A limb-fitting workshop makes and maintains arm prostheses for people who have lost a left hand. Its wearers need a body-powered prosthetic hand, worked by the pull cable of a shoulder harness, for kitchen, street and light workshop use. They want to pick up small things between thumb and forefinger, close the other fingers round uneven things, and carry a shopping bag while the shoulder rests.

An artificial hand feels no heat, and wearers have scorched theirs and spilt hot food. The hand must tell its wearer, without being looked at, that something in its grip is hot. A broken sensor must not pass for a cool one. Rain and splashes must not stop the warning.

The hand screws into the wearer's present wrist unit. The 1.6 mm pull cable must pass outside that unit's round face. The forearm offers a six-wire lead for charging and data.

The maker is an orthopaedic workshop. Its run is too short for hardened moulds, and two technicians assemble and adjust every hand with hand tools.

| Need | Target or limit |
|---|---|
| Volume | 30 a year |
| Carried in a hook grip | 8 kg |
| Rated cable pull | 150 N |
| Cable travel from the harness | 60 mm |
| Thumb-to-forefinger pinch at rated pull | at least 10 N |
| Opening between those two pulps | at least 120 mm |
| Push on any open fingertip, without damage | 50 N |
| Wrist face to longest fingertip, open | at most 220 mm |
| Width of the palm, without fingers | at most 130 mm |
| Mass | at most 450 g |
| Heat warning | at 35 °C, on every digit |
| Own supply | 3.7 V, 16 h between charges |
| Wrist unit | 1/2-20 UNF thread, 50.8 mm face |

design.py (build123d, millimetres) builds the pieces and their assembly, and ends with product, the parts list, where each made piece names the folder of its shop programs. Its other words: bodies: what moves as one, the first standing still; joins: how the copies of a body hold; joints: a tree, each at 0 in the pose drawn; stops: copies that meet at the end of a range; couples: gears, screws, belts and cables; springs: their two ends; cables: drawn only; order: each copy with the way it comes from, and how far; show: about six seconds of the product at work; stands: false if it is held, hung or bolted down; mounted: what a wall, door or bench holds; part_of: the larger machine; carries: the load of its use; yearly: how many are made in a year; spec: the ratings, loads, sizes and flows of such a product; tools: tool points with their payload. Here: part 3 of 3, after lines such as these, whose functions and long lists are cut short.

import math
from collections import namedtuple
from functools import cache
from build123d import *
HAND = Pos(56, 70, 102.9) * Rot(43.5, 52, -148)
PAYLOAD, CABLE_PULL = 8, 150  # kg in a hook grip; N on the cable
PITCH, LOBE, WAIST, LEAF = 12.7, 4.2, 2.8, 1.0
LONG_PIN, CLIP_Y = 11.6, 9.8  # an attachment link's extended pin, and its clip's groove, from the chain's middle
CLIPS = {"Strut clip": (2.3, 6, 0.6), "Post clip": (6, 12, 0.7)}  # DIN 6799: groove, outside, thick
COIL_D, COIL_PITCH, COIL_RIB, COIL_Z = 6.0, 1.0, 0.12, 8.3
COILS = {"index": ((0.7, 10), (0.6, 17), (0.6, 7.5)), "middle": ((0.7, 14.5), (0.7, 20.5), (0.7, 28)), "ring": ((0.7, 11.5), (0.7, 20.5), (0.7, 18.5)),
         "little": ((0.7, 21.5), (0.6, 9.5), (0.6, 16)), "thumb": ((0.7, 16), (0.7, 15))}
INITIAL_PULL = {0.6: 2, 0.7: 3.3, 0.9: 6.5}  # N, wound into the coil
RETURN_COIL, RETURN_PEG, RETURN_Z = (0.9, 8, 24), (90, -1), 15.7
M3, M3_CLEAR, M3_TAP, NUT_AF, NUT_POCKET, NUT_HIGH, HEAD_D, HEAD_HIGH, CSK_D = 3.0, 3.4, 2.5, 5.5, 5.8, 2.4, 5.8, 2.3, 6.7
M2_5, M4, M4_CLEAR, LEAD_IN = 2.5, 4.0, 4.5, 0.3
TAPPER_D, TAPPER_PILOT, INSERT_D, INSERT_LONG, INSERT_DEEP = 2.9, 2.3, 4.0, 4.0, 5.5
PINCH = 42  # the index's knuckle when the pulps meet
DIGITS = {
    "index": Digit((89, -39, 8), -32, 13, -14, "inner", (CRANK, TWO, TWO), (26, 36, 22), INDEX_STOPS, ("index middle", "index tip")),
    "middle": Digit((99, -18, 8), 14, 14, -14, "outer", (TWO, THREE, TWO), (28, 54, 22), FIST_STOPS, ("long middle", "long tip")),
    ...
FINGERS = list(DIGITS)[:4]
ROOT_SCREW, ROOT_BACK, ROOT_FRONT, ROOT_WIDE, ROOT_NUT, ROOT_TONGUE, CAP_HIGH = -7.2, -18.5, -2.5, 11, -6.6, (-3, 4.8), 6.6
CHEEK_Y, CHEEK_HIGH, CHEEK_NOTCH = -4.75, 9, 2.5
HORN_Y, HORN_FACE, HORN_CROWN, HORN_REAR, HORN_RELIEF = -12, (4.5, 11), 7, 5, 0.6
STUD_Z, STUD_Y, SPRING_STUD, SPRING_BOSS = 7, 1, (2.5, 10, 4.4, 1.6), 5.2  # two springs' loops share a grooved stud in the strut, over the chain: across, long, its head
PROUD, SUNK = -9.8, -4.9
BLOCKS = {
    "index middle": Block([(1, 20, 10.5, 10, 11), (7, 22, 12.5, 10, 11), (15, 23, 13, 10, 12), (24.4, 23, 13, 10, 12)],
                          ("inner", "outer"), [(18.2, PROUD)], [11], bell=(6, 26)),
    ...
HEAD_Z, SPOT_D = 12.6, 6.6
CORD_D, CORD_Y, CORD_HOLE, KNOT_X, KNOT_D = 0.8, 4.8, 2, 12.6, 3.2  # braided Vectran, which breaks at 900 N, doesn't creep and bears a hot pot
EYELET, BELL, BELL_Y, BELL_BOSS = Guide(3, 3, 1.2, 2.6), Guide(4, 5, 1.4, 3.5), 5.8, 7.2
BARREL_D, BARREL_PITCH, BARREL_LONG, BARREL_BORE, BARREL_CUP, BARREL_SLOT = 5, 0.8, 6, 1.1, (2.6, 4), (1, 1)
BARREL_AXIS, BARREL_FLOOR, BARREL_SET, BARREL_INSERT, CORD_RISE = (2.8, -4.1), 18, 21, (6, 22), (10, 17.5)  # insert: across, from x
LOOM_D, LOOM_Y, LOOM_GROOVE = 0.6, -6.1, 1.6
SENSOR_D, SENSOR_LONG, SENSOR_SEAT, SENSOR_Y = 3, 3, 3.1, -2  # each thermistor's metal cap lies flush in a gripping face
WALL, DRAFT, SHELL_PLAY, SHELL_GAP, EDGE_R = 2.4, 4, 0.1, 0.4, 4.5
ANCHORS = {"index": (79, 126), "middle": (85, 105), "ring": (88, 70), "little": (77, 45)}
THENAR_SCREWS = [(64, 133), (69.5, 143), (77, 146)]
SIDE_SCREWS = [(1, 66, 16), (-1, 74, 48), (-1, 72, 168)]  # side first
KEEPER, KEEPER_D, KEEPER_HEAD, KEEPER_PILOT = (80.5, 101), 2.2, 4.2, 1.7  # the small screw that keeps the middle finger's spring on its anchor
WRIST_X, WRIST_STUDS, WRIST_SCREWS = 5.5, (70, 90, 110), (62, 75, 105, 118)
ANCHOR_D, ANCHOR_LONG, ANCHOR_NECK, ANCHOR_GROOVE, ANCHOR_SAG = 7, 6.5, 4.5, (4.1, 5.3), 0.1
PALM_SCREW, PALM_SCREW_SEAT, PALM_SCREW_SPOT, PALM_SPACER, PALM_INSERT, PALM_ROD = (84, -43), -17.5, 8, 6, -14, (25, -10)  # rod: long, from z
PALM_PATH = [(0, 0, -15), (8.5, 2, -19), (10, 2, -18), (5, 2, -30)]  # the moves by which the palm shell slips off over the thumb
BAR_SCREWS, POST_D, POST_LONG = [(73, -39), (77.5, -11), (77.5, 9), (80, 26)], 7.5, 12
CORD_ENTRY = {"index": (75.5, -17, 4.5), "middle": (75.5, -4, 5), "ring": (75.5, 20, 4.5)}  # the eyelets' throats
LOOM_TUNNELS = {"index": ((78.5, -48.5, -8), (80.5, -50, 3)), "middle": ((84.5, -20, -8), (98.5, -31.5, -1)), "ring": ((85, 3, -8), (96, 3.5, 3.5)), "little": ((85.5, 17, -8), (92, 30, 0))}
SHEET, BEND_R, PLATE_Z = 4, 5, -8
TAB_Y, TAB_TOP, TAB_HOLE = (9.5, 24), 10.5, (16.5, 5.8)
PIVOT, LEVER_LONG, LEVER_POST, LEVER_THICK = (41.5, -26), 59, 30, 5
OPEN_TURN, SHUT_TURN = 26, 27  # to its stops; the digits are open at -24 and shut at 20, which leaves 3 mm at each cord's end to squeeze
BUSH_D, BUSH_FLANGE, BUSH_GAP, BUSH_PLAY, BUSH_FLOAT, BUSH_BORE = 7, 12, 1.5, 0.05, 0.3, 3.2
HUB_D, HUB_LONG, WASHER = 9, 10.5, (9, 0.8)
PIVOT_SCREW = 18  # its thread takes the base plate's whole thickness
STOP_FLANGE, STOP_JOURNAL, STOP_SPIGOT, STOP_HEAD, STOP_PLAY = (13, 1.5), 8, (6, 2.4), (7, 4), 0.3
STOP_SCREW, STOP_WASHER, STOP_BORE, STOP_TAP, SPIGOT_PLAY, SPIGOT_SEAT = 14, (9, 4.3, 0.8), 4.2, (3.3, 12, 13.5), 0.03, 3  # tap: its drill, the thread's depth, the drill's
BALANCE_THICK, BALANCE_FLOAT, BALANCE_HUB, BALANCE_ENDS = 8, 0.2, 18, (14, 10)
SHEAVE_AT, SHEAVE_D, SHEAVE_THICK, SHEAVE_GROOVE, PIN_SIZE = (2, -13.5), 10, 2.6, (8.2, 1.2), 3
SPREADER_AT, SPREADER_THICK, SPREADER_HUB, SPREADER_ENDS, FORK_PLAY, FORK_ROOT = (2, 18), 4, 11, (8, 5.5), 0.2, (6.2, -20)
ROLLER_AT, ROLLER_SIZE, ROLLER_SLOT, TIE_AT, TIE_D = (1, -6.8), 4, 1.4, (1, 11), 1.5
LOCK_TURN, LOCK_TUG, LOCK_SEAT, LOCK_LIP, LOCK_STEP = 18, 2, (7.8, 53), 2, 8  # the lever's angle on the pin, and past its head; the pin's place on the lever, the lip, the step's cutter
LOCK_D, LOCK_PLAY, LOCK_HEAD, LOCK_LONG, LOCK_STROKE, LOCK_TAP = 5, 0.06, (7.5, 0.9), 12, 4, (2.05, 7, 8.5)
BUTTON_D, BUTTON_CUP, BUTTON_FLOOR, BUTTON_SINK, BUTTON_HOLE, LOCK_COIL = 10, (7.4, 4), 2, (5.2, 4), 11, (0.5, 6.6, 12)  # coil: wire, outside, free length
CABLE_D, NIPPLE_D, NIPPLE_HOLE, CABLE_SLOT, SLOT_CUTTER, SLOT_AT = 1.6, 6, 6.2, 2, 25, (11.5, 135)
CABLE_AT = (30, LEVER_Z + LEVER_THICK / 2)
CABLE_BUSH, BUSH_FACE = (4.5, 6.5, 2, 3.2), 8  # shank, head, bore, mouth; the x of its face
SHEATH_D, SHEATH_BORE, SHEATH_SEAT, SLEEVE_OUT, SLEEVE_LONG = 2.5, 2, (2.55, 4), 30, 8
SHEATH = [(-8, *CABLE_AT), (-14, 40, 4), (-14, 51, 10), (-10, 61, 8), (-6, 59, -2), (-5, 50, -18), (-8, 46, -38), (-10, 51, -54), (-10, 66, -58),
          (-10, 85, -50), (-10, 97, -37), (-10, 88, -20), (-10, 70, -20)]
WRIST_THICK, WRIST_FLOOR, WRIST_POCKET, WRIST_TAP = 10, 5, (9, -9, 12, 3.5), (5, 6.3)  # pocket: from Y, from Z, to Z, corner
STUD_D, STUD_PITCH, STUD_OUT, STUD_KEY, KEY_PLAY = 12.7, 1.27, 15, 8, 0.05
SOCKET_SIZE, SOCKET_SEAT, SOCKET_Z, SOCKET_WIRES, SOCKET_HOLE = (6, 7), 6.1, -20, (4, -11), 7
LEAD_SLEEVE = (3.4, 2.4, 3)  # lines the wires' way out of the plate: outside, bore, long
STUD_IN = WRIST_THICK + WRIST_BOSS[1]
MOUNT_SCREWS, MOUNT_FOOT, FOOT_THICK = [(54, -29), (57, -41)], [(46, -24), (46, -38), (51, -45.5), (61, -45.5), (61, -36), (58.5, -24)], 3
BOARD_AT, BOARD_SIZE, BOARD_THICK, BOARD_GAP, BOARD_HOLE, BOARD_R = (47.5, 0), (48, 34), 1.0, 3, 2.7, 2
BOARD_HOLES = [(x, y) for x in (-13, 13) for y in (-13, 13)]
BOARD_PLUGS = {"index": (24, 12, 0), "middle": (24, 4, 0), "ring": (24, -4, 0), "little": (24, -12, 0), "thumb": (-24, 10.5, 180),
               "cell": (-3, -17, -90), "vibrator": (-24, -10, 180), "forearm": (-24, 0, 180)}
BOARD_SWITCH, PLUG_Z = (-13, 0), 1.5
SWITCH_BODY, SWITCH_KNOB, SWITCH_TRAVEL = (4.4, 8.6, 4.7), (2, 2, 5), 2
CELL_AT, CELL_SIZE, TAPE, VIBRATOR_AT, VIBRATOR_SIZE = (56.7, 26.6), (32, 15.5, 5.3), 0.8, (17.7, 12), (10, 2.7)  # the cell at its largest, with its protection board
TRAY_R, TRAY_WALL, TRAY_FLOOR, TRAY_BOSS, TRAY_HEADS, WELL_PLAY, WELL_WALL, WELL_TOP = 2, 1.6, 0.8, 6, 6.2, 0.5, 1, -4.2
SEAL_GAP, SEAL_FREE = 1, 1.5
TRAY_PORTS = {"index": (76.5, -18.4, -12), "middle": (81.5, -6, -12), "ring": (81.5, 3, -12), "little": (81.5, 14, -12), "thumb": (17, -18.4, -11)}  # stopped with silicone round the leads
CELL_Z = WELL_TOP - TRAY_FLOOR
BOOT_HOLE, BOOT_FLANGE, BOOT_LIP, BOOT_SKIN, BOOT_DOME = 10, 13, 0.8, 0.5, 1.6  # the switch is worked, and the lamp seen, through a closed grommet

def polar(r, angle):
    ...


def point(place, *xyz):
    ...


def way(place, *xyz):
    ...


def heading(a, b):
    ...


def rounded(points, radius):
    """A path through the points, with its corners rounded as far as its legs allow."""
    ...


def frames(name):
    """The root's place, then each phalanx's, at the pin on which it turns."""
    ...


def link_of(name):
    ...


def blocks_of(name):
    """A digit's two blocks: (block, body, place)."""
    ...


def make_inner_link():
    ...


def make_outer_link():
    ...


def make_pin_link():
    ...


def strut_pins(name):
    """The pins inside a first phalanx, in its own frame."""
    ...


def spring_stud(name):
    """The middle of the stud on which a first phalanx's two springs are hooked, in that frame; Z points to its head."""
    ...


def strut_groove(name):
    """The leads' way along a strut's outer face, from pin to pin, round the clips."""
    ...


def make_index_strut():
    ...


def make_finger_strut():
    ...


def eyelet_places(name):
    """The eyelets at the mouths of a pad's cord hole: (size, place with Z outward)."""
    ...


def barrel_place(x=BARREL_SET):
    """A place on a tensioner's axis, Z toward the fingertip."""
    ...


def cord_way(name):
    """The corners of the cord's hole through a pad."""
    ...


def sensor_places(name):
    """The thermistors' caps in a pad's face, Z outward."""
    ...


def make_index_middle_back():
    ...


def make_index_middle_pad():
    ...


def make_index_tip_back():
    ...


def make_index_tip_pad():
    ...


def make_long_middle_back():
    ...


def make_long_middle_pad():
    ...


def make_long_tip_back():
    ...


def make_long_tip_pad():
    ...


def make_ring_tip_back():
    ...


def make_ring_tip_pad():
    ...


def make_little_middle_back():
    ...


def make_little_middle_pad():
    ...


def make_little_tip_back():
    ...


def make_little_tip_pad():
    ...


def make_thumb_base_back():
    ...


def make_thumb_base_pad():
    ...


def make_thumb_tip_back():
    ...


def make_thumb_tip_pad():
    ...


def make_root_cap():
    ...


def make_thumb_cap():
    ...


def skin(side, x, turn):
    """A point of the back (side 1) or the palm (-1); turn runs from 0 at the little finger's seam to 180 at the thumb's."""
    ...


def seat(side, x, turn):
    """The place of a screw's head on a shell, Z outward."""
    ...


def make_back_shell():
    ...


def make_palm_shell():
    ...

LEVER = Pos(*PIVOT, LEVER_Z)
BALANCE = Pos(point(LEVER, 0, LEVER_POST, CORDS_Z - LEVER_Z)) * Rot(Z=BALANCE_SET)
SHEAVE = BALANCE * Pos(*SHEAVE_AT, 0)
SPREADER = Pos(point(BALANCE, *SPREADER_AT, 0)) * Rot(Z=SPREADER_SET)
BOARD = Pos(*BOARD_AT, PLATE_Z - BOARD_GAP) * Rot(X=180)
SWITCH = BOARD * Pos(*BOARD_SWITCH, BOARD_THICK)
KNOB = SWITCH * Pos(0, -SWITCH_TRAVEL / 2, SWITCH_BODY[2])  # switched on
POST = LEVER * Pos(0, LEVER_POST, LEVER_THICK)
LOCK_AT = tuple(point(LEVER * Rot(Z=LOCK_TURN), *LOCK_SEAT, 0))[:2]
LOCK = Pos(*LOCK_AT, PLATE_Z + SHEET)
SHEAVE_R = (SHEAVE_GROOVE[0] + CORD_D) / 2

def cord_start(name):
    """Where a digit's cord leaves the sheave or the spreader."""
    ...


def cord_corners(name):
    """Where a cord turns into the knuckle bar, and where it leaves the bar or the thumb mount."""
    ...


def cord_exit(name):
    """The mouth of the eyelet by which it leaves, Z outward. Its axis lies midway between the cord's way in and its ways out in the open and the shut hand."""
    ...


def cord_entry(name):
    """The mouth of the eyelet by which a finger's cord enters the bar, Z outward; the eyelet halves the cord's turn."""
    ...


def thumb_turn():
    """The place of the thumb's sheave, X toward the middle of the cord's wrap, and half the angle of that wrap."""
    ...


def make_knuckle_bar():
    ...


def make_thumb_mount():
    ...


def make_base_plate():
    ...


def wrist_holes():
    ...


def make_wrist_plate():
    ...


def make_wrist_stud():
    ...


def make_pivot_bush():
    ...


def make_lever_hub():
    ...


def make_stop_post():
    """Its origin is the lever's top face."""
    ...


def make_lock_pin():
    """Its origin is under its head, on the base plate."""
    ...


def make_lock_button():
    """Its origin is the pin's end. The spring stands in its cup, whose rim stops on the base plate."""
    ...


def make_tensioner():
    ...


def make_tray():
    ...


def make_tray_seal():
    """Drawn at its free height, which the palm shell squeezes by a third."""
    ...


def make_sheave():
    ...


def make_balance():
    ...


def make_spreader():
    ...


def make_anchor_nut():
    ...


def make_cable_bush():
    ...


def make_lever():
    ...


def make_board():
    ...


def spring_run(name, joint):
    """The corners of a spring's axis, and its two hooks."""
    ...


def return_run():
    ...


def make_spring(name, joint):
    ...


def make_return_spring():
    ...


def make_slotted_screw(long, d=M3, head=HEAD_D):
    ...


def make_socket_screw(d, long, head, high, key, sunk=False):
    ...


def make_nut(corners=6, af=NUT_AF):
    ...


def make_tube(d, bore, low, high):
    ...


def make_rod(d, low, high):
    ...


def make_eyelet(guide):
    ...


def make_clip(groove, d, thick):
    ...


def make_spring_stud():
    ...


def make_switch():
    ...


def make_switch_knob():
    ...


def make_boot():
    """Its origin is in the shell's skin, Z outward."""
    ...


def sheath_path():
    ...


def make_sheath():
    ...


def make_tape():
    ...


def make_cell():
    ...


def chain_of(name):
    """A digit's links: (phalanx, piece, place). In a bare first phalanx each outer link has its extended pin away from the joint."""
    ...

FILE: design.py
def layout():
    """For each piece its copies: (body, place in the hand's frame, the unit in which it is fitted)."""
    out, down = {}, Rot(X=180)

    def put(piece, place=Pos(), body="palm", unit="frame"):
        out.setdefault(piece, []).append((body, place, unit))

    for name, d in DIGITS.items():
        bodies, root = link_of(name), frames(name)[0]
        for k, piece, place in chain_of(name):
            put(piece, place, bodies[k], name)
        for block, body, place in blocks_of(name):
            b = BLOCKS[block]
            put(f"{block.capitalize()} back", place, body, body)
            put(f"{block.capitalize()} pad", place, body, body)
            for x, nut in b.screws:
                put("Block screw" if nut == PROUD else "Tip screw", place * Pos(x, 0, HEAD_Z) * Rot(Z=55), body, body)
                put("Nut", place * Pos(x, 0, nut) * down, body, body)
            for at in sensor_places(block):
                put("Thermistor", place * at, body, body)
            for guide, at in eyelet_places(block):
                put("Bell eyelet" if guide == BELL else "Eyelet", place * at, body, body)
            if b.barrel:
                put("Tensioner", place * barrel_place(), body, body)
                put("Tip insert", place * barrel_place(BARREL_INSERT[1] + INSERT_LONG), body, body)
        put("Bell eyelet", cord_exit(name), unit="bar" if name in FINGERS else "mount")
        for joint, part in enumerate(JOINTS[len(d.links)]):
            put(f"{name.title()} {part} spring", body=bodies[joint], unit=name)
        if name in FINGERS:
            anchor = seat(1, *ANCHORS[name])
            put("Root cap", root, unit=f"{name} root")
            put("Root screw", root * Pos(ROOT_SCREW, 0, CAP_HIGH), unit=f"{name} root")
            put("Nut", root * Pos(ROOT_SCREW, 0, ROOT_NUT) * down, unit=f"{name} root")
            put("Anchor screw", anchor * Rot(Z=30), unit="back")
            put("Anchor nut", anchor * Pos(0, 0, -WALL - ANCHOR_SAG), unit="back")
            put("Index strut" if name == "index" else "Finger strut", frames(name)[1], bodies[1], name)
            put("Spring stud", frames(name)[1] * spring_stud(name) * Pos(0, 0, STUD_Y), bodies[1], name)
            for at in strut_pins(name):
                put("Strut clip", frames(name)[1] * Pos(at) * Rot(X=90) * Pos(0, 0, CLIP_Y) * Rot(Z=90), bodies[1], name)
        else:
            put("Thumb cap", root, unit="thumb root")
            put("Tip screw", root * Pos(ROOT_SCREW, 0, HEAD_Z), unit="thumb root")
            put("Nut", root * Pos(ROOT_SCREW, 0, SUNK) * down, unit="thumb root")
    for name in CORD_ENTRY:
        put("Bell eyelet", cord_entry(name), unit="bar")
    for piece in ("Back shell", "Palm shell", "Knuckle bar", "Thumb mount", "Base plate", "Wrist plate", "Tray", "Tray seal"):
        put(piece)
    for spot in [*((1, *s) for s in THENAR_SCREWS), *SIDE_SCREWS]:
        put("Tapping screw", seat(*spot), unit="back" if spot[0] > 0 else "palm shell")
    for turn in WRIST_STUDS:
        put("Wrist rod", seat(1, WRIST_X, turn) * Pos(0, 0, 9.5))
        put("Square nut", seat(1, WRIST_X, turn) * Rot(Z=turn))
    for turn in WRIST_SCREWS:
        put("Palm screw", seat(-1, WRIST_X, turn))
    put("Keeper screw", seat(1, *KEEPER), unit="back")
    put("Insert", Pos(*PALM_SCREW, PALM_INSERT) * down, unit="bar")
    put("Palm rod", Pos(*PALM_SCREW, PALM_ROD[1]) * down * Pos(0, 0, PALM_ROD[0]))
    put("Palm spacer", Pos(*PALM_SCREW, PALM_SCREW_SEAT) * down)
    put("Nut", Pos(*PALM_SCREW, PALM_SCREW_SEAT - PALM_SPACER) * down, unit="palm shell")
    put("Wrist stud", Pos(STUD_IN, 0, 0) * Rot(Y=90))
    put("Forearm socket", Pos(WRIST_X, 0, SOCKET_Z))
    put("Lead sleeve", Pos(WRIST_X + SOCKET_WIRES[0] / 2, 0, SOCKET_WIRES[1]) * Rot(Y=90))
    put("Cable bush", Pos(WRIST_FLOOR, *CABLE_AT) * Rot(Y=90))
    for side in (-1, 1):
        put("Tab screw", Pos(WRIST_FLOOR + SHEET, side * TAB_HOLE[0], TAB_HOLE[1]) * Rot(Y=90))
    for at in BAR_SCREWS:
        put("Insert", Pos(*at, PLATE_Z + SHEET) * down, unit="bar")
        put("Frame screw", Pos(*at, PLATE_Z) * down, unit="bar")
    for at in MOUNT_SCREWS:
        put("Insert", Pos(*at, PLATE_Z), unit="mount")
        put("Mount screw", Pos(*at, PLATE_Z + SHEET))
    put("Pivot bush", LEVER * Pos(0, 0, -BUSH_GAP))
    put("Washer", LEVER * Pos(0, 0, HUB_LONG + BUSH_FLOAT))
    put("Pivot screw", LEVER * Pos(0, 0, HUB_LONG + BUSH_FLOAT + WASHER[1]))
    put("Lever", LEVER, "lever")
    put("Lever hub", LEVER, "lever")
    put("Stop post", POST, "lever")
    put("Post washer", POST * Pos(0, 0, -LEVER_THICK) * down, "lever")
    put("Post screw", POST * Pos(0, 0, -LEVER_THICK - STOP_WASHER[2]) * down, "lever")
    put("Post clip", POST * Pos(0, 0, BALANCE_THICK + 2 * BALANCE_FLOAT), "lever")
    put("Return spring")
    put("Lock pin", LOCK, "lock")
    put("Lock button", LOCK * Pos(0, 0, -LOCK_LONG), "lock")
    put("Button screw", LOCK * Pos(0, 0, -LOCK_LONG - BUTTON_FLOOR) * down, "lock")
    put("Lock spring", LOCK * Pos(0, 0, -LOCK_LONG))
    put("Balance", BALANCE, "balance")
    for at in (SHEAVE_AT, SPREADER_AT):
        put("Balance pin", BALANCE * Pos(*at, -BALANCE_THICK / 2), "balance", "balance")
    put("Sheave", SHEAVE, "sheave", "balance")
    put("Balance pin", thumb_turn()[0] * Pos(0, 0, -BALANCE_THICK / 2), unit="bar")
    put("Sheave", thumb_turn()[0] * Rot(Z=-thumb_turn()[1] - 75), "thumb sheave", "bar")
    put("Spreader", SPREADER, "spreader")
    put("Spreader roller", SPREADER * Pos(*ROLLER_AT, -SPREADER_THICK / 2), "spreader")
    put("Cable nipple", LEVER * Pos((NIPPLE_D - NIPPLE_HOLE) / 2, LEVER_LONG, 0), "lever")
    put("Cable sleeve", Pos(SHEATH[-1]) * Rot(X=90) * Pos(0, 0, SLEEVE_OUT))
    put("Cable sheath")
    put("Board", BOARD)
    put("Switch", SWITCH)
    put("Switch knob", KNOB, "switch knob")
    for at in BOARD_HOLES:
        put("Board screw", BOARD * Pos(*at, BOARD_THICK))
    put("Cell tape", Pos(*CELL_AT, CELL_Z))
    put("Cell", Pos(*CELL_AT, CELL_Z - TAPE))
    put("Vibrator", Pos(*VIBRATOR_AT, PLATE_Z - TRAY_FLOOR) * down)
    put("Switch boot", Pos(skin(-1, point(BOARD, *BOARD_SWITCH, 0).X, 90).project_to_plane(Plane.XZ)) * down)
    return out


JOINTS = {3: ("knuckle", "middle", "end"), 2: ("base", "end")}
PAD_FITTINGS = ("Thermistor", "Eyelet", "Bell eyelet", "Tip insert")
PLACES = layout()


def placed(piece, shape):
    return [HAND * place * shape for _, place, _ in PLACES[piece]]


def copies(piece, unit=None):
    return [f"{piece}-{k}" for k, (_, _, u) in enumerate(PLACES[piece], 1) if unit in (None, u)]


def world(p):
    return [round(v, 3) for v in point(HAND, *p)]


def aim(place, *xyz):
    return [round(v, 5) for v in way(HAND * place, *xyz).normalized()]


# Cords, cables and leads

CORD_FINISH = "#c9b8a0 plastic"
# Each loom's way from the tray's wall to its tunnel, inside the palm shell
LOOM_WAYS = {"index": [(76.5, -22, -12), (77.5, -33, -13), (77.5, -45, -12)], "middle": [(84, -6.5, -12), (84, -15, -11), (83.3, -18.8, -9)], "ring": [(83.3, 3, -11.7), (83.8, 3, -9.4)],
             "little": [(83.3, 14, -11.8), (84.4, 14.8, -9.4)], "thumb": [(17.5, -21, -11), (24, -21.5, -12), (46, -21.5, -14.5), (52, -21.5, -19)]}
TRAY_TURNS = {"index": [(76.5, -15.5, -12.3)], "thumb": [(17, -15, -11.3)]}

def run(d, finish, *stations):
    """A cable through (body, point) stations, each aimed from the one before it to the one after."""
    points = [Vector(p) for _, p in stations]
    ways = [(points[k] - points[max(k - 1, 0)]).normalized() + (points[k + 1] - points[k]).normalized() if 0 < k < len(points) - 1
            else points[1] - points[0] if k == 0 else points[k] - points[k - 1] for k in range(len(points))]
    return {"d": d, "finish": finish, "through": [[body, world(p), aim(Pos(), *w)] for (body, p), w in zip(stations, ways)]}


def taut(corners):
    """A cord's corners, and a point close to each end of every long leg, where it runs straight again."""
    out = corners[:1]
    for a, b in zip(corners, corners[1:]):
        near = heading(a, b) * BELL.long / 2
        out += [a + near, b - near, b] if (b - a).length > 2 * BELL.long else [b]
    return out


def cord_run(name):
    """A digit's cord from the equaliser to its knot in the fingertip; it spans the bare first phalanx like a bowstring."""
    (entry, leaves), (turn, wrap) = cord_corners(name), thumb_turn()
    pads = [(body, point(place, *p)) for block, body, place in blocks_of(name) for p in taut(cord_way(block))]
    way_in = [entry] * (name in CORD_ENTRY) if name in FINGERS else [point(turn, *polar(SHEAVE_R, wrap * k / 2)) for k in range(-2, 3)]
    span = [(link_of(name)[1], (leaves + pads[0][1]) / 2)] if name in FINGERS else []
    return [("balance" if name in ("thumb", "index") else "spreader", cord_start(name)), *(("palm", p) for p in taut([*way_in, leaves])), *span, *pads]


def cord(*names):
    """One cord to a digit, or from one fingertip round the sheave or the roller to another. Its length is set at a fingertip's tensioner, from outside."""
    runs = [cord_run(name) for name in names]
    if len(runs) == 1:
        over = (SPREADER_THICK + CORD_D) / 2
        tie = [(x + TIE_AT[0], TIE_AT[1], z) for x, z in ((0, 0), (0.8, over), ((SPREADER_ENDS[1] + CORD_D) / 2, over))]
        return run(CORD_D, CORD_FINISH, *(("spreader", point(SPREADER, *p)) for p in tie), *runs[0])
    body, centre = ("sheave", SHEAVE.position) if "thumb" in names else ("spreader", point(SPREADER, *ROLLER_AT, 0))
    a, b = (math.degrees(math.atan2(p.Y - centre.Y, p.X - centre.X)) % 360 for _, p in (runs[0][0], runs[1][0]))
    wrap = [(body, centre + polar((runs[0][0][1] - centre).length, a + (b - a) * k / 6)) for k in range(1, 6)]
    return run(CORD_D, CORD_FINISH, *reversed(runs[0]), *wrap, *runs[1])


def socket(name, out=0.0, pin=0.0):
    x, y, turn = BOARD_PLUGS[name]
    return "palm", point(BOARD * Pos(x, y, BOARD_THICK + PLUG_Z) * Rot(Z=turn), out, pin, 0)


def cell_lead(pin, colour):
    end = Vector(CELL_AT[0] - CELL_SIZE[0] / 2 + 2 + pin, CELL_AT[1] + 2, CELL_Z - TAPE - CELL_SIZE[2])
    return run(0.8, f"{colour} plastic", socket("cell", 0, pin), socket("cell", 4, pin), ("palm", end - Vector(0, 3, 1.5)), ("palm", end))


def vibrator_lead(pin, colour):
    end = Vector(VIBRATOR_AT[0] - 2, VIBRATOR_AT[1] + pin, PLATE_Z - TRAY_FLOOR - VIBRATOR_SIZE[1])
    return run(0.7, f"{colour} plastic", socket("vibrator", 0, pin), socket("vibrator", 3, pin), ("palm", end + Vector(1.5, 0, -1.5)), ("palm", end))


def forearm_lead(pin):
    lie, z = polar(LOOM_D * 1.1, 60 * pin), SOCKET_WIRES[1]
    return run(LOOM_D, "black rubber", socket("forearm", 0, pin - 2.5), socket("forearm", 2, pin - 2.5),
               *(("palm", (x, lie.X, z + lie.Y)) for x in (WRIST_THICK + 1, WRIST_X + 2)), ("palm", (WRIST_X - lie.Y, lie.X, SOCKET_Z + SOCKET_SIZE[1])))


def loom(name):
    """The three twin leads of a digit, side by side from its socket, each to its own thermistor. They cross each joint at its pin, where they keep their length."""
    root, blocks = frames(name)[0], blocks_of(name)
    sensors = [(k, at) for k, (block, _, _) in enumerate(blocks) for at in sensor_places(block)]
    for pin, (home, at) in enumerate(sensors, -1):
        lie, tail = polar(LOOM_D * 0.6, 120 * pin - 90), point(at, 0, 0, -SENSOR_LONG)
        inside = [*TRAY_TURNS.get(name, []), TRAY_PORTS[name], *LOOM_WAYS[name], *LOOM_TUNNELS.get(name, [])]
        lead = [*(("palm", Vector(p) + Vector(0, lie.X, lie.Y)) for p in inside), *(("palm", point(root, 0.4 + lie.X, y, lie.Y)) for y in (HORN_Y - 1, HORN_Y + 1.5))]
        groove = lambda body, place, first, last: [(body, point(place, x, LOOM_Y + lie.X, lie.Y - LOOM_GROOVE / 2)) for x in (first, first + 0.5, last - 0.5, last)]
        if name in FINGERS:
            lead += [(link_of(name)[1], point(frames(name)[1], *(p + Vector(0, lie.X, lie.Y)))) for p in rounded(strut_groove(name), 3).positions([k / 10 for k in range(1, 11)])]
        for k, (block, body, place) in enumerate(blocks[:home + 1]):
            lead += groove(body, place, CHEEK_NOTCH, tail.X - 1 if k == home else len(BLOCKS[block].chain) * PITCH - CHEEK_NOTCH)
        slot = [(tail.X, LOOM_Y + 0.8, -2), (tail.X, LOOM_Y + 1.2, min(tail.Z + 1, -4.4)), tail] if tail.Z < -5 else [(tail.X, LOOM_Y + 1.5, -1.5), tail]
        yield run(LOOM_D, "black rubber", socket(name, 0, pin), socket(name, 3, pin), *lead, *((body, point(place, *p)) for p in slot))


INDEX_TIP = frames("index")[3]


def cables():
    return [
        cord("thumb", "index"), cord("middle", "ring"), cord("little"),
        run(CORD_D, CORD_FINISH, *(("index tip", point(INDEX_TIP, KNOT_X + x, CORD_Y, z)) for x, z in ((0, BLOCKS["index tip"].cord), (0, -13), (1, -26)))),
        run(CABLE_D, "#8d9092 plastic", ("lever", point(LEVER, 0, LEVER_LONG, LEVER_THICK / 2)), ("palm", (BUSH_FACE, *CABLE_AT)),
            *(("palm", sheath_path() @ (k / 80)) for k in range(81)), ("palm", Vector(SHEATH[-1]) - Vector(0, SLEEVE_OUT + SLEEVE_LONG, 0))),
        *(lead for name in DIGITS for lead in loom(name)),
        cell_lead(-1, "red"), cell_lead(0, "black"), cell_lead(1, "yellow"), vibrator_lead(-0.5, "red"), vibrator_lead(0.5, "blue"),
        *(forearm_lead(pin) for pin in range(6)),
    ]


def made(piece, material, finish):
    return {piece: {"folder": piece.lower().replace(" ", "_"), "material": material, "finish": finish}}


def slotted(long, d=M3, pitch=0.5):
    kind = f"M3x{long}" if pitch > 0 else f"tapping {d}x{long}"
    return {"bought": f"slotted round head screw {kind}", "material": "mild steel S235", "finish": "zinc steel",
            "threads": [{"male": True, "d": d, "pitch": pitch, "from": [0, 0, 0], "to": [0, 0, -long]}]}


def extension(wire, d, free, ends):
    return {"bought": f"extension spring {wire} x {d:g}, coils {free} long when free, initial tension {INITIAL_PULL[wire]} N, {ends}",
            "material": "stainless spring steel 301", "finish": "chrome", "flexible": True}


def pieces():
    black, bronze = "#2a2c2b plastic", "#4a3a28 plastic"
    out = {}
    for piece, material, finish in [
        ("Back shell", "HDPE", black), ("Palm shell", "HDPE", black), ("Knuckle bar", "PA12", bronze), ("Thumb mount", "PA12", black),
        *((piece, "PA12", black) for piece in ("Root cap", "Thumb cap", "Index strut", "Finger strut", "Balance", "Spreader", "Tray", "Lock button")),
        *((f"{name.capitalize()} {half}", "PA12", black) for name in BLOCKS for half in ("back", "pad")),
        ("Base plate", "aluminium 6061-T6", "#3a3128 paint"), ("Lever", "aluminium 6061-T6", "black paint"),
        *((piece, "aluminium 6061-T6", "aluminium") for piece in ("Wrist plate", "Anchor nut", "Stop post", "Tensioner")),
        *((piece, "stainless steel 303", "stainless steel") for piece in ("Wrist stud", "Lock pin", "Pivot bush")),
        *((piece, "brass C360", "brass") for piece in ("Lever hub", "Sheave", "Cable bush")),
        ("Board", "FR4", "black plastic"),
    ]:
        out |= made(piece, material, finish)
    out["Base plate"]["threads"] = [{"male": False, "d": 3, "pitch": 0.5, "from": [*PIVOT, PLATE_Z + SHEET], "to": [*PIVOT, PLATE_Z]}]
    out["Wrist stud"]["threads"] = [{"male": True, "d": STUD_D, "pitch": STUD_PITCH, "from": [0, 0, 0], "to": [0, 0, -STUD_IN - STUD_OUT]}]
    out["Wrist plate"]["threads"] = [{"male": False, "d": STUD_D, "pitch": STUD_PITCH, "from": [STUD_IN, 0, 0], "to": [0, 0, 0]}]
    out["Wrist plate"]["threads"] += [{"male": False, "d": 3, "pitch": 0.5, "from": list(point(at, 0, 0, -WALL)), "to": list(point(at, 0, 0, -WALL - WRIST_TAP[0]))} for at in wrist_holes()]
    for piece, d, pitch, mouth, deep in (("Stop post", M4, 0.7, -STOP_SPIGOT[1], STOP_TAP[1]), ("Lock pin", M2_5, 0.45, -LOCK_LONG, LOCK_TAP[1])):
        out[piece]["threads"] = [{"male": False, "d": d, "pitch": pitch, "from": [0, 0, mouth], "to": [0, 0, mouth + deep]}]
    out["Tensioner"]["threads"] = [{"male": True, "d": BARREL_D, "pitch": BARREL_PITCH, "from": [0, 0, 0], "to": [0, 0, BARREL_LONG]}]
    for kind in ("Inner", "Outer", "Pin"):
        out[f"{kind} link"] = {"bought": "bicycle chain 1/2 x 1/8 (ISO 606 081), with attachment links", "material": "steel C45", "finish": "#8a7d6c steel"}
    for name, d in DIGITS.items():
        for part, (wire, free) in zip(JOINTS[len(d.links)], COILS[name]):
            out[f"{name.title()} {part} spring"] = extension(wire, COIL_D, free, "one open hook and one closed loop" if part == "knuckle" else "two closed loops")
    return out | {
        "Block screw": slotted(25), "Tip screw": slotted(20), "Anchor screw": slotted(8), "Palm screw": slotted(6),
        "Tapping screw": slotted(9.5, TAPPER_D, -1.1), "Keeper screw": slotted(9.5, KEEPER_D, -0.8), "Palm rod": {"bought": f"ROD M3x{PALM_ROD[0]}"},
        "Balance pin": {"bought": f"ISO2338 {PIN_SIZE}x{BALANCE_THICK}"},
        "Spreader roller": {"bought": f"polished cylinder roller {ROLLER_SIZE} x {SPREADER_THICK}", "material": "bearing steel 100Cr6", "finish": "chrome"},
        **{piece: {"bought": f"polished alumina thread guide {g.d} x {g.throat} x {g.long}", "finish": "#6b625a plastic", "grams": grams}
           for piece, g, grams in (("Eyelet", EYELET, 0.06), ("Bell eyelet", BELL, 0.17))},
        **{piece: {"bought": f"DIN6799 {groove}"} for piece, (groove, _, _) in CLIPS.items()},
        "Return spring": extension(*RETURN_COIL, "two open hooks"),
        "Lock spring": {"bought": "compression spring {} x {}, {} long when free, 3.5 active coils".format(*LOCK_COIL), "material": "stainless spring steel 301", "finish": "chrome", "grams": 0.2},
        "Spring stud": {"bought": "round head grooved pin ISO 8746, {} x {}".format(*SPRING_STUD), "material": "mild steel S235", "finish": "zinc steel"},
        "Post screw": {"bought": f"ISO4762 M4x{STOP_SCREW}"}, "Post washer": {"bought": "ISO7089 M4"}, "Button screw": {"bought": "ISO7380 M2.5x8"}, "Tip insert": {"bought": "INSERT M5x4"},
        "Tray seal": {"bought": f"self-adhesive closed-cell EPDM sponge strip {TRAY_WALL} x {SEAL_FREE}", "material": "foam", "finish": "black rubber"},
        **{piece: {"bought": f"slide switch SS-12D07VG{SWITCH_KNOB[2]}, 0.3 A 30 V DC", "finish": finish, "grams": grams}
           for piece, finish, grams in (("Switch", "zinc steel", 0.35), ("Switch knob", "black plastic", 0.05))},
        "Switch boot": {"bought": f"closed membrane grommet for a {BOOT_HOLE} hole, clear silicone", "material": "silicone", "finish": "clear"},
        "Root screw": {"bought": "ISO10642 M3x16"}, "Mount screw": {"bought": "ISO10642 M3x8"}, "Frame screw": {"bought": "ISO7380 M3x8"},
        "Pivot screw": {"bought": f"ISO7380 M3x{PIVOT_SCREW}"}, "Tab screw": {"bought": "ISO7380 M4x8"}, "Board screw": {"bought": "ISO7380 M2.5x8"}, "Wrist rod": {"bought": "ROD M3x16"},
        "Nut": {"bought": "ISO4032 M3"}, "Washer": {"bought": "large washer ISO 7093, 3.2 x 9 x 0.8", "material": "mild steel S235", "finish": "zinc steel"}, "Insert": {"bought": "INSERT M3x4"},
        "Square nut": {"bought": "square nut M3, 7 across", "material": "mild steel S235", "finish": "#a8968a steel",
                       "threads": [{"male": False, "d": 3, "pitch": 0.5, "from": [0, 0, 0], "to": [0, 0, NUT_HIGH]}]},
        "Palm spacer": {"bought": f"round nylon spacer 6 x 3.2 x {PALM_SPACER}", "material": "PA6", "finish": black},
        "Cable nipple": {"bought": f"barrel nipple {NIPPLE_D} x {LEVER_THICK}, cast on the end of a 1.6 brake cable", "material": "zinc", "finish": "zinc steel"},
        "Cable sheath": {"bought": f"sheath {SHEATH_D} x {SHEATH_BORE} for 1.6 cable", "material": "PA6", "finish": "#85898b plastic", "flexible": True},
        "Cable sleeve": {"bought": "swaged stop sleeve for 1.6 cable", "material": "stainless steel 304", "finish": "stainless steel"},
        "Thermistor": {"bought": f"NTC thermistor 10 kOhm, sealed in a flat metal cap {SENSOR_D} x {SENSOR_LONG}", "finish": "stainless steel", "grams": 0.1},
        "Cell tape": {"bought": "double-sided foam tape 32 x 15.5 x 0.8", "material": "foam", "finish": "white plastic"},
        "Cell": {"bought": "lithium polymer cell 501530, 3.7 V 200 mAh, with protection board and thermistor", "finish": "aluminium", "grams": 4.5},
        "Vibrator": {"bought": "coin vibration motor 1027, 3 V 0.2 W", "finish": "stainless steel", "grams": 1},
        "Lead sleeve": {"bought": "nylon sleeve {} x {} x {}".format(*LEAD_SLEEVE), "material": "PA6", "finish": "white plastic"},
        "Forearm socket": {"bought": "miniature round socket, 6 poles, keyed, sealed", "finish": "black plastic", "grams": 1},
    }


def bodies():
    out = {"palm": []}
    for piece, places in PLACES.items():
        for k, (body, _, _) in enumerate(places, 1):
            out.setdefault(body, []).append(f"{piece}-{k}")
    return out


def links_of(name):
    """A digit's links as copies, from the root to the tip."""
    left = {piece: iter(copies(piece, name)) for _, piece, _ in chain_of(name)}
    return [(k, next(left[piece])) for k, piece, _ in chain_of(name)]


def halves(block, body):
    return [copies(f"{block.capitalize()} {half}", body)[0] for half in ("pad", "back")]


def strut_of(name):
    return copies("Index strut" if name == "index" else "Finger strut", name)[0]


def joins():
    out = [["Lever hub-1", "Lever-1", "press"],  # the hub's bore is sized last: it is reamed again once the knurl is pressed in
           ["Cable bush-1", "Wrist plate-1", "press"], ["Forearm socket-1", "Wrist plate-1", "glue"],
           *([pin, "Balance-1", "glue"] for pin in copies("Balance pin", "balance")), [*copies("Balance pin", "bar"), "Knuckle bar-1", "glue"], ["Spreader roller-1", "Spreader-1", "glue"],
           ["Wrist stud-1", "Wrist plate-1", "glue"],  # high-strength thread lock; all other metal threads get a drop of the medium kind
           ["Cable sheath-1", "Cable bush-1", "glue"], ["Lead sleeve-1", "Wrist plate-1", "glue"],
           ["Cell tape-1", "Tray-1", "glue"], ["Cell-1", "Cell tape-1", "glue"], ["Vibrator-1", "Tray-1", "glue"], ["Tray seal-1", "Tray-1", "glue"],
           ["Switch-1", "Board-1", "solder"], ["Switch boot-1", "Palm shell-1", "snap"]]
    out += [[insert, piece, "press"] for unit, piece in (("bar", "Knuckle bar-1"), ("mount", "Thumb mount-1")) for insert in copies("Insert", unit)]  # knurled, set hot
    out += [[eyelet, piece, "glue"] for unit, piece in (("bar", "Knuckle bar-1"), ("mount", "Thumb mount-1")) for eyelet in copies("Bell eyelet", unit)]
    for name in DIGITS:
        out.append([links_of(name)[0][1], "Knuckle bar-1" if name in FINGERS else "Thumb mount-1", "glue"])  # under its cap, the root link is bedded in epoxy
        for block, body, _ in blocks_of(name):
            out += [[copy, halves(block, body)[0], "glue"] for piece in PAD_FITTINGS for copy in copies(piece, body)]
            out += [[*pair, "glue"] for pair in zip(copies("Tensioner", body), copies("Tip insert", body))]  # low-strength thread lock, as for adjusting screws
        if name in FINGERS:  # the bare links of the first phalanx are soldered solid with tin-silver, at 250 C, which leaves the chain its temper
            first = [link for k, link in links_of(name) if k == 1]
            out += [[a, b, "solder"] for a, b in zip(first, first[1:])]
            out.append([*copies("Spring stud", name), strut_of(name), "press"])
    return out


def digit_joints():
    """Each joint of the digits: name, digit, number, and its range from the pose."""
    return [(f"{name} {part}", name, k, [end - d.bent[k] for end in d.stops[k]]) for name, d in DIGITS.items() for k, part in enumerate(JOINTS[len(d.links)])]


def hinge(name, on, moves, place, axis, **more):
    return {"name": name, "type": "hinge", "on": on, "moves": moves, "at": world(place.position), "axis": aim(place, *axis), **more}


def joints():
    up = (0, 0, 1)
    return [hinge("pull", "palm", "lever", LEVER, up, range=[-OPEN_TURN, SHUT_TURN], holds_by="hand"),  # the wearer holds it through the cable, or sets the lock; let go, its spring opens it
            hinge("balance", "lever", "balance", BALANCE, up, range=[-35, 50], holds_by="load"), hinge("sheave", "balance", "sheave", SHEAVE, up),
            hinge("spreader", "balance", "spreader", SPREADER, up, range=[-50, 50], holds_by="load"), hinge("thumb sheave", "palm", "thumb sheave", thumb_turn()[0], up),
            {"name": "lock", "type": "slide", "on": "palm", "moves": "lock", "at": world(LOCK.position), "axis": aim(LOCK, *up), "range": [0, LOCK_STROKE], "after": {"pull": LOCK_TURN + LOCK_TUG}},
            {"name": "switch", "type": "slide", "on": "palm", "moves": "switch knob", "at": world(KNOB.position), "axis": aim(KNOB, 0, 1, 0), "range": [0, SWITCH_TRAVEL],
             "holds_by": ["Switch-1", "Switch knob-1"]},
            *(hinge(joint, *link_of(name)[k:k + 2], frames(name)[k + 1], (0, 1, 0), range=span) for joint, name, k, span in digit_joints())]


def stops():
    out = [{"joint": "pull", "at": at, "between": ["Post screw-1", "Base plate-1"]} for at in (-OPEN_TURN, SHUT_TURN)]
    out += [{"joint": "lock", "at": at, "between": [copy, "Base plate-1"]} for at, copy in ((0, "Lock pin-1"), (LOCK_STROKE, "Lock button-1"))]
    for joint, name, k, span in digit_joints():
        root = [("Knuckle bar-1",) * 2, (strut_of(name),) * 2] if name in FINGERS else [("Thumb cap-1", "Thumb mount-1")]
        faces = root + [halves(block, body)[::-1] for block, body, _ in blocks_of(name)]
        out += [{"joint": joint, "at": at, "between": [faces[k][end], faces[k + 1][end]]} for end, at in enumerate(span)]
    return out


def couples():
    """The lever pulls three cords through the equaliser. One knuckle stands for each cord, and the other joints on that cord follow it."""
    # The joints share the stroke as the springs and the grasped thing decide: all are open at -24 of the lever and shut at 20.
    rates = {"pull": 1, "balance": -0.5, "sheave": 0.8, "spreader": -0.15}
    leads = {"balance": "index knuckle", "sheave": "index knuckle", "spreader": "middle knuckle"}
    for joint, name, _, (least, most) in digit_joints():
        rates[joint] = min(-least / OPEN_TURN, (PINCH - DIGITS[name].bent[0] if joint == "index knuckle" else most) / SHUT_TURN)
        knuckle = {"thumb": "index", "ring": "middle"}.get(name, name) + " knuckle"
        leads[joint] = "pull" if joint == knuckle else knuckle
    return [{"follows": joint, "drive": lead, "ratio": rates[joint] / rates[lead], "cable": True} for joint, lead in sorted(leads.items(), key=lambda pair: pair[1] != "pull")]


def springs():
    runs = {f"{joint.capitalize()} spring-1": spring_run(name, k) for joint, name, k, _ in digit_joints()} | {"Return spring-1": return_run()}
    return [*({"copy": copy, "from": [rear.body, world(rear.centre)], "to": [front.body, world(front.centre)]} for copy, (_, rear, front) in runs.items()),
            {"copy": "Lock spring-1", "from": ["palm", world((*LOCK_AT, PLATE_Z))], "to": ["lock", world(point(LOCK, 0, 0, -LOCK_LONG))]}]


def step(names, place=Pos(), toward=(0, 0, 1), travel=30):
    return {"put": [names] if isinstance(names, str) else names, "from": aim(place, *toward), "travel": travel}


def each(piece, unit=None, toward=(0, 0, 1), travel=30):
    """One step a copy, each along its own axis."""
    return [step(f"{piece}-{k}", place, toward, travel) for k, (_, place, u) in enumerate(PLACES[piece], 1) if unit in (None, u)]


def slant(name, joint, z):
    """The way up (z = 1) or down (-1) that leans ahead enough to pass a bent joint's lower stop."""
    d = DIGITS[name]
    return math.tan(math.radians(max(d.bent[joint] - d.stops[joint][1] / 2 + 1, 0))), 0, z


def digit_steps(name):
    steps = [{"put": [link for _, link in links_of(name)]}]
    for block, body, place in blocks_of(name):
        pad, back = halves(block, body)
        steps += [{"group": f"{body} pad", "steps": [{"put": [pad]}, *(fit for piece in PAD_FITTINGS for fit in each(piece, body, travel=12))]},
                  step(f"@{body} pad", place, slant(name, -1, -1) if "tip" in block else (0, 0, -1), 15), step(back, place, travel=15)]
    if name in FINGERS:
        steps += [step(strut_of(name), frames(name)[1], (0, -1, 0), 12), *each("Strut clip", name, (-1, 0, 0), 6)]
    steps += [{"put": [f"{name.title()} {part} spring-1"], "in_place": "threaded"} for part in JOINTS[len(DIGITS[name].links)][-2:]]
    for _, body, _ in blocks_of(name):
        steps += [*each("Block screw", body), *each("Tip screw", body), *each("Nut", body, travel=10)]
    return steps


def order():
    """Leads and cords are threaded, and every lead is plugged in, before the shells go on; the leads' contacts pass the tunnels first and then go into their plugs.
    The cords are knotted and stretched at the rated pull; last, each tensioner is turned until its digits are just shut as the lock pin's head passes the lever."""
    up, down, ahead = (0, 0, 1), (0, 0, -1), (1, 0, 0)
    thumb = frames("thumb")[0]
    steps = [
        {"put": ["Wrist plate-1"]}, *each("Wrist stud"), *each("Cable bush", travel=10), *each("Lead sleeve", travel=6), *each("Forearm socket", toward=down, travel=15),
        step("Base plate-1", toward=ahead, travel=15), *each("Tab screw", travel=15),
        {"group": "bar", "steps": [{"put": ["Knuckle bar-1"]}, *each("Insert", "bar", travel=8), *each("Bell eyelet", "bar", travel=7),
                                   *each("Sheave", "bar", ahead, 14), *each("Balance pin", "bar", travel=9)]},
        step("@bar"), *each("Frame screw", "bar", travel=12),
        *each("Pivot bush", travel=10), *each("Lock pin", travel=15), *each("Lock spring", toward=down, travel=12), *each("Lock button", toward=down, travel=10), *each("Button screw", travel=12),
        {"group": "spreader", "steps": [{"put": ["Spreader-1"]}, *each("Spreader roller", travel=6)]},
        {"group": "balance", "steps": [{"put": ["Balance-1"]}, *each("Sheave", "balance", ahead, 14), step("@spreader", BALANCE, ahead, 20), *each("Balance pin", "balance", travel=10)]},
        {"group": "lever", "steps": [{"put": ["Lever-1"]}, *each("Lever hub", travel=7), *each("Cable nipple", travel=8), *each("Stop post", travel=6), *each("Post washer", travel=6),
                                     *each("Post screw", travel=16), step("@balance", travel=18), *each("Post clip", toward=(-1, 0, 0), travel=10)]},
        step("@lever", travel=25), *each("Washer", travel=8), *each("Pivot screw", travel=PIVOT_SCREW + 2), {"put": ["Return spring-1"], "in_place": "threaded"},
        {"group": "tray", "steps": [{"put": ["Tray-1"]}, *(step(f"{piece}-1", toward=down, travel=15) for piece in ("Tray seal", "Cell tape", "Cell", "Vibrator"))]},
        {"group": "board", "steps": [{"put": ["Board-1"]}, step(["Switch-1", "Switch knob-1"], SWITCH, travel=10)]},
        step("@tray", toward=down), step("@board", toward=down), *each("Board screw", travel=12),
    ]
    for name in FINGERS:
        root = frames(name)[0]
        steps += [{"group": name, "steps": digit_steps(name)}, step(f"@{name}", root, slant(name, 0, 1), 12), *each("Root cap", f"{name} root", travel=12),
                  *each("Root screw", f"{name} root", travel=20), *each("Nut", f"{name} root", travel=18),
                  {"put": [f"{name.title()} knuckle spring-1"], "in_place": "threaded"}, *each("Spring stud", name, travel=11)]
    return steps + [
        {"group": "mount", "steps": [{"put": ["Thumb mount-1"]}, *each("Insert", "mount", travel=8), *each("Bell eyelet", "mount", travel=8)]},
        {"group": "thumb", "steps": [*digit_steps("thumb"), step("@mount", thumb, down, 10), step("Thumb cap-1", thumb, up, 20),
                                     *each("Tip screw", "thumb root"), *each("Nut", "thumb root", travel=10)]},
        step("@thumb", toward=down, travel=25), *each("Mount screw", travel=12),
        {"put": ["Palm shell-1"], "path": [[round(v, 3) for v in way(HAND, *move)] for move in PALM_PATH]}, *each("Switch boot", travel=6), *each("Palm rod", travel=14),
        *each("Palm screw", travel=10), *each("Tapping screw", "palm shell", travel=14), *each("Palm spacer", travel=20), *each("Nut", "palm shell", travel=15),
        {"group": "back", "steps": [{"put": ["Back shell-1"]}, *each("Anchor screw", travel=12), *each("Anchor nut", toward=down, travel=8)]},
        step("@back", travel=30), *each("Tapping screw", "back", travel=14), *each("Wrist rod", travel=10), *each("Square nut", travel=12),
        step("Cable sheath-1", toward=(-1, 0, 0), travel=8), *each("Cable sleeve", travel=10), *each("Keeper screw", travel=12), *each("Tensioner", travel=15),
    ]


if __name__ == "__main__":
    assembly = Compound(children=[
        *placed("Back shell", make_back_shell()),  # Back shell
        *placed("Palm shell", make_palm_shell()),  # Palm shell
        *placed("Knuckle bar", make_knuckle_bar()),  # Knuckle bar
        *placed("Thumb mount", make_thumb_mount()),  # Thumb mount
        *placed("Base plate", make_base_plate()),  # Base plate
        *placed("Wrist plate", make_wrist_plate()),  # Wrist plate
        *placed("Wrist stud", make_wrist_stud()),  # Wrist stud
        *placed("Lever", make_lever()),  # Lever
        *placed("Pivot bush", make_pivot_bush()),  # Pivot bush
        *placed("Stop post", make_stop_post()),  # Stop post
        *placed("Lever hub", make_lever_hub()),  # Lever hub
        *placed("Balance", make_balance()),  # Balance
        *placed("Sheave", make_sheave()),  # Sheave
        *placed("Spreader", make_spreader()),  # Spreader
        *placed("Cable bush", make_cable_bush()),  # Cable bush
        *placed("Anchor nut", make_anchor_nut()),  # Anchor nut
        *placed("Board", make_board()),  # Board
        *placed("Tray", make_tray()),  # Tray
        *placed("Lock pin", make_lock_pin()),  # Lock pin
        *placed("Lock button", make_lock_button()),  # Lock button
        *placed("Tensioner", make_tensioner()),  # Tensioner
        *placed("Root cap", make_root_cap()),  # Root cap
        *placed("Thumb cap", make_thumb_cap()),  # Thumb cap
        *placed("Index strut", make_index_strut()),  # Index strut
        *placed("Finger strut", make_finger_strut()),  # Finger strut
        *placed("Index middle back", make_index_middle_back()),  # Index middle back
        *placed("Index middle pad", make_index_middle_pad()),  # Index middle pad
        *placed("Index tip back", make_index_tip_back()),  # Index tip back
        *placed("Index tip pad", make_index_tip_pad()),  # Index tip pad
        *placed("Long middle back", make_long_middle_back()),  # Long middle back
        *placed("Long middle pad", make_long_middle_pad()),  # Long middle pad
        *placed("Long tip back", make_long_tip_back()),  # Long tip back
        *placed("Long tip pad", make_long_tip_pad()),  # Long tip pad
        *placed("Ring tip back", make_ring_tip_back()),  # Ring tip back
        *placed("Ring tip pad", make_ring_tip_pad()),  # Ring tip pad
        *placed("Little middle back", make_little_middle_back()),  # Little middle back
        *placed("Little middle pad", make_little_middle_pad()),  # Little middle pad
        *placed("Little tip back", make_little_tip_back()),  # Little tip back
        *placed("Little tip pad", make_little_tip_pad()),  # Little tip pad
        *placed("Thumb base back", make_thumb_base_back()),  # Thumb base back
        *placed("Thumb base pad", make_thumb_base_pad()),  # Thumb base pad
        *placed("Thumb tip back", make_thumb_tip_back()),  # Thumb tip back
        *placed("Thumb tip pad", make_thumb_tip_pad()),  # Thumb tip pad
        *placed("Inner link", make_inner_link()),  # Inner link
        *placed("Outer link", make_outer_link()),  # Outer link
        *placed("Pin link", make_pin_link()),  # Pin link
        *placed("Index knuckle spring", make_spring("index", 0)),  # Index knuckle spring
        *placed("Index middle spring", make_spring("index", 1)),  # Index middle spring
        *placed("Index end spring", make_spring("index", 2)),  # Index end spring
        *placed("Middle knuckle spring", make_spring("middle", 0)),  # Middle knuckle spring
        *placed("Middle middle spring", make_spring("middle", 1)),  # Middle middle spring
        *placed("Middle end spring", make_spring("middle", 2)),  # Middle end spring
        *placed("Ring knuckle spring", make_spring("ring", 0)),  # Ring knuckle spring
        *placed("Ring middle spring", make_spring("ring", 1)),  # Ring middle spring
        *placed("Ring end spring", make_spring("ring", 2)),  # Ring end spring
        *placed("Little knuckle spring", make_spring("little", 0)),  # Little knuckle spring
        *placed("Little middle spring", make_spring("little", 1)),  # Little middle spring
        *placed("Little end spring", make_spring("little", 2)),  # Little end spring
        *placed("Thumb base spring", make_spring("thumb", 0)),  # Thumb base spring
        *placed("Thumb end spring", make_spring("thumb", 1)),  # Thumb end spring
        *placed("Block screw", make_slotted_screw(25)),  # Block screw
        *placed("Tip screw", make_slotted_screw(20)),  # Tip screw
        *placed("Anchor screw", make_slotted_screw(8)),  # Anchor screw
        *placed("Palm screw", make_slotted_screw(6)),  # Palm screw
        *placed("Keeper screw", make_slotted_screw(9.5, KEEPER_D, KEEPER_HEAD)),  # Keeper screw
        *placed("Tapping screw", make_slotted_screw(9.5, TAPPER_D)),  # Tapping screw
        *placed("Root screw", make_socket_screw(M3, 16, CSK_D, 0, 2, sunk=True)),  # Root screw
        *placed("Mount screw", make_socket_screw(M3, 8, CSK_D, 0, 2, sunk=True)),  # Mount screw
        *placed("Frame screw", make_socket_screw(M3, 8, 5.7, 1.65, 2)),  # Frame screw
        *placed("Pivot screw", make_socket_screw(M3, PIVOT_SCREW, 5.7, 1.65, 2)),  # Pivot screw
        *placed("Tab screw", make_socket_screw(M4, 8, 7.6, 2.2, 2.5)),  # Tab screw
        *placed("Board screw", make_socket_screw(M2_5, 8, 4.7, 1.3, 1.5)),  # Board screw
        *placed("Wrist rod", make_rod(M3, -16, 0)),  # Wrist rod
        *placed("Nut", make_nut()),  # Nut
        *placed("Square nut", make_nut(4, 7)),  # Square nut
        *placed("Washer", make_tube(WASHER[0], 3.2, 0, WASHER[1])),  # Washer
        *placed("Cable nipple", make_rod(NIPPLE_D, 0, LEVER_THICK)),  # Cable nipple
        *placed("Cable sheath", make_sheath()),  # Cable sheath
        *placed("Cable sleeve", make_tube(4, CABLE_D, 0, SLEEVE_LONG)),  # Cable sleeve
        *placed("Insert", make_tube(INSERT_D, M3, -INSERT_LONG, 0)),  # Insert
        *placed("Tip insert", make_tube(BARREL_INSERT[0], BARREL_D, -INSERT_LONG, 0)),  # Tip insert
        *placed("Palm spacer", make_tube(6, 3.2, 0, PALM_SPACER)),  # Palm spacer
        *placed("Thermistor", make_rod(SENSOR_D, -SENSOR_LONG, 0)),  # Thermistor
        *placed("Eyelet", make_eyelet(EYELET)),  # Eyelet
        *placed("Bell eyelet", make_eyelet(BELL)),  # Bell eyelet
        *placed("Strut clip", make_clip(*CLIPS["Strut clip"])),  # Strut clip
        *placed("Post clip", make_clip(*CLIPS["Post clip"])),  # Post clip
        *placed("Post screw", make_socket_screw(M4, STOP_SCREW, *STOP_HEAD, 3)),  # Post screw
        *placed("Post washer", make_tube(*STOP_WASHER[:2], 0, STOP_WASHER[2])),  # Post washer
        *placed("Button screw", make_socket_screw(M2_5, 8, 4.7, 1.3, 1.5)),  # Button screw
        *placed("Spring stud", make_spring_stud()),  # Spring stud
        *placed("Return spring", make_return_spring()),  # Return spring

        *placed("Lock spring", make_tube(LOCK_COIL[1], LOCK_COIL[1] - 2 * LOCK_COIL[0], 0, LOCK_LONG - SHEET)),  # Lock spring
        *placed("Tray seal", make_tray_seal()),  # Tray seal
        *placed("Switch", make_switch()),  # Switch
        *placed("Switch knob", make_switch_knob()),  # Switch knob
        *placed("Switch boot", make_boot()),  # Switch boot
        *placed("Palm rod", make_rod(M3, -PALM_ROD[0], 0)),  # Palm rod
        *placed("Balance pin", make_rod(PIN_SIZE, 0, BALANCE_THICK)),  # Balance pin
        *placed("Spreader roller", make_rod(ROLLER_SIZE, 0, SPREADER_THICK)),  # Spreader roller
        *placed("Cell tape", make_tape()),  # Cell tape
        *placed("Cell", make_cell()),  # Cell
        *placed("Vibrator", make_rod(VIBRATOR_SIZE[0], 0, VIBRATOR_SIZE[1])),  # Vibrator
        *placed("Forearm socket", make_rod(SOCKET_SIZE[0], 0, SOCKET_SIZE[1])),  # Forearm socket
        *placed("Lead sleeve", make_tube(*LEAD_SLEEVE[:2], 0, LEAD_SLEEVE[2])),  # Lead sleeve
    ])

product = {
    "name": "Cable-driven prosthetic hand with heat warning",
    "yearly": 30,
    "pieces": pieces(),
    "bodies": bodies(),
    "joins": joins(),
    "joints": joints(),
    "stops": stops(),
    "couples": couples(),
    "springs": springs(),
    # Rails: +5 V, 0.3 A from the forearm socket to the charger; 3.7 V from the 200 mAh cell through the slide switch, 5 mA at rest and 70 mA while it warns.
    # Thermistors: three a digit, their twin leads bundled to J1-J5, read through the multiplexer against a resistor that stands for 35 C.
    # A lead that reads open or shorted is a fault, not a cold finger: the vibrator then gives three pulses a minute. It buzzes once at switching on, and the lamp D2 blinks while all is well.
    # Below 3.7 V, read while the vibrator is still, the cell is low: the vibrator then gives one pulse of a second every minute. A heat warning goes before it.
    # Vibrator: red and blue leads to J6, switched by Q1 through 15 ohms, with a flyback diode. Cell: plus, minus and its own thermistor to BT1.
    # Forearm: six leads from J7 to the socket in the wrist plate, for charging, programming and the bus to the forearm's board, which reads the arm's 25 sensors
    # and can repeat the warning on the skin; the forearm is no part of the hand. The digits have no motor, brake or encoder.
    "cables": cables(),
    "order": order(),
    "show": [{"move": {joint: to}, "seconds": seconds} for joint, to, seconds in [
        ("pull", -OPEN_TURN, 1.2), ("pull", SHUT_TURN, 1.8), ("lock", LOCK_STROKE, 0.4), ("pull", LOCK_TURN, 0.6), ("pull", SHUT_TURN, 0.4), ("lock", 0, 0.2),
        ("pull", -OPEN_TURN, 1.4), ("pull", 0, 0.8)]],
    "part_of": "body-powered arm prosthesis",  # its shoulder harness pulls the cable: the hand has no motor
    # The payload hangs by its handle across the four hooked fingers, with the lock set; the tool point is where the handle crosses the ring finger
    "tools": [{"on": "Long middle pad-2", "at": world(point(frames("ring")[2], 1.5 * PITCH, 0, -10)), "payload_kg": PAYLOAD}],
    "carries": [{"on": [halves(DIGITS[name].blocks[0], link_of(name)[2])[0] for name in FINGERS], "newtons": round(PAYLOAD * 9.81), "way": aim(Pos(), 1, 0, 0)}],
    "spec": {"grams": 450, "volts": 3.7, "run_hours": 16, "mates": [["Wrist stud-1", "1/2-20"]],
             "loads": [{"on": "Cable nipple-1", "newtons": CABLE_PULL, "way": aim(Pos(), -1, 0, 0)}]},
    "stands": False,
    "mounted": ["Wrist stud-1"],
}
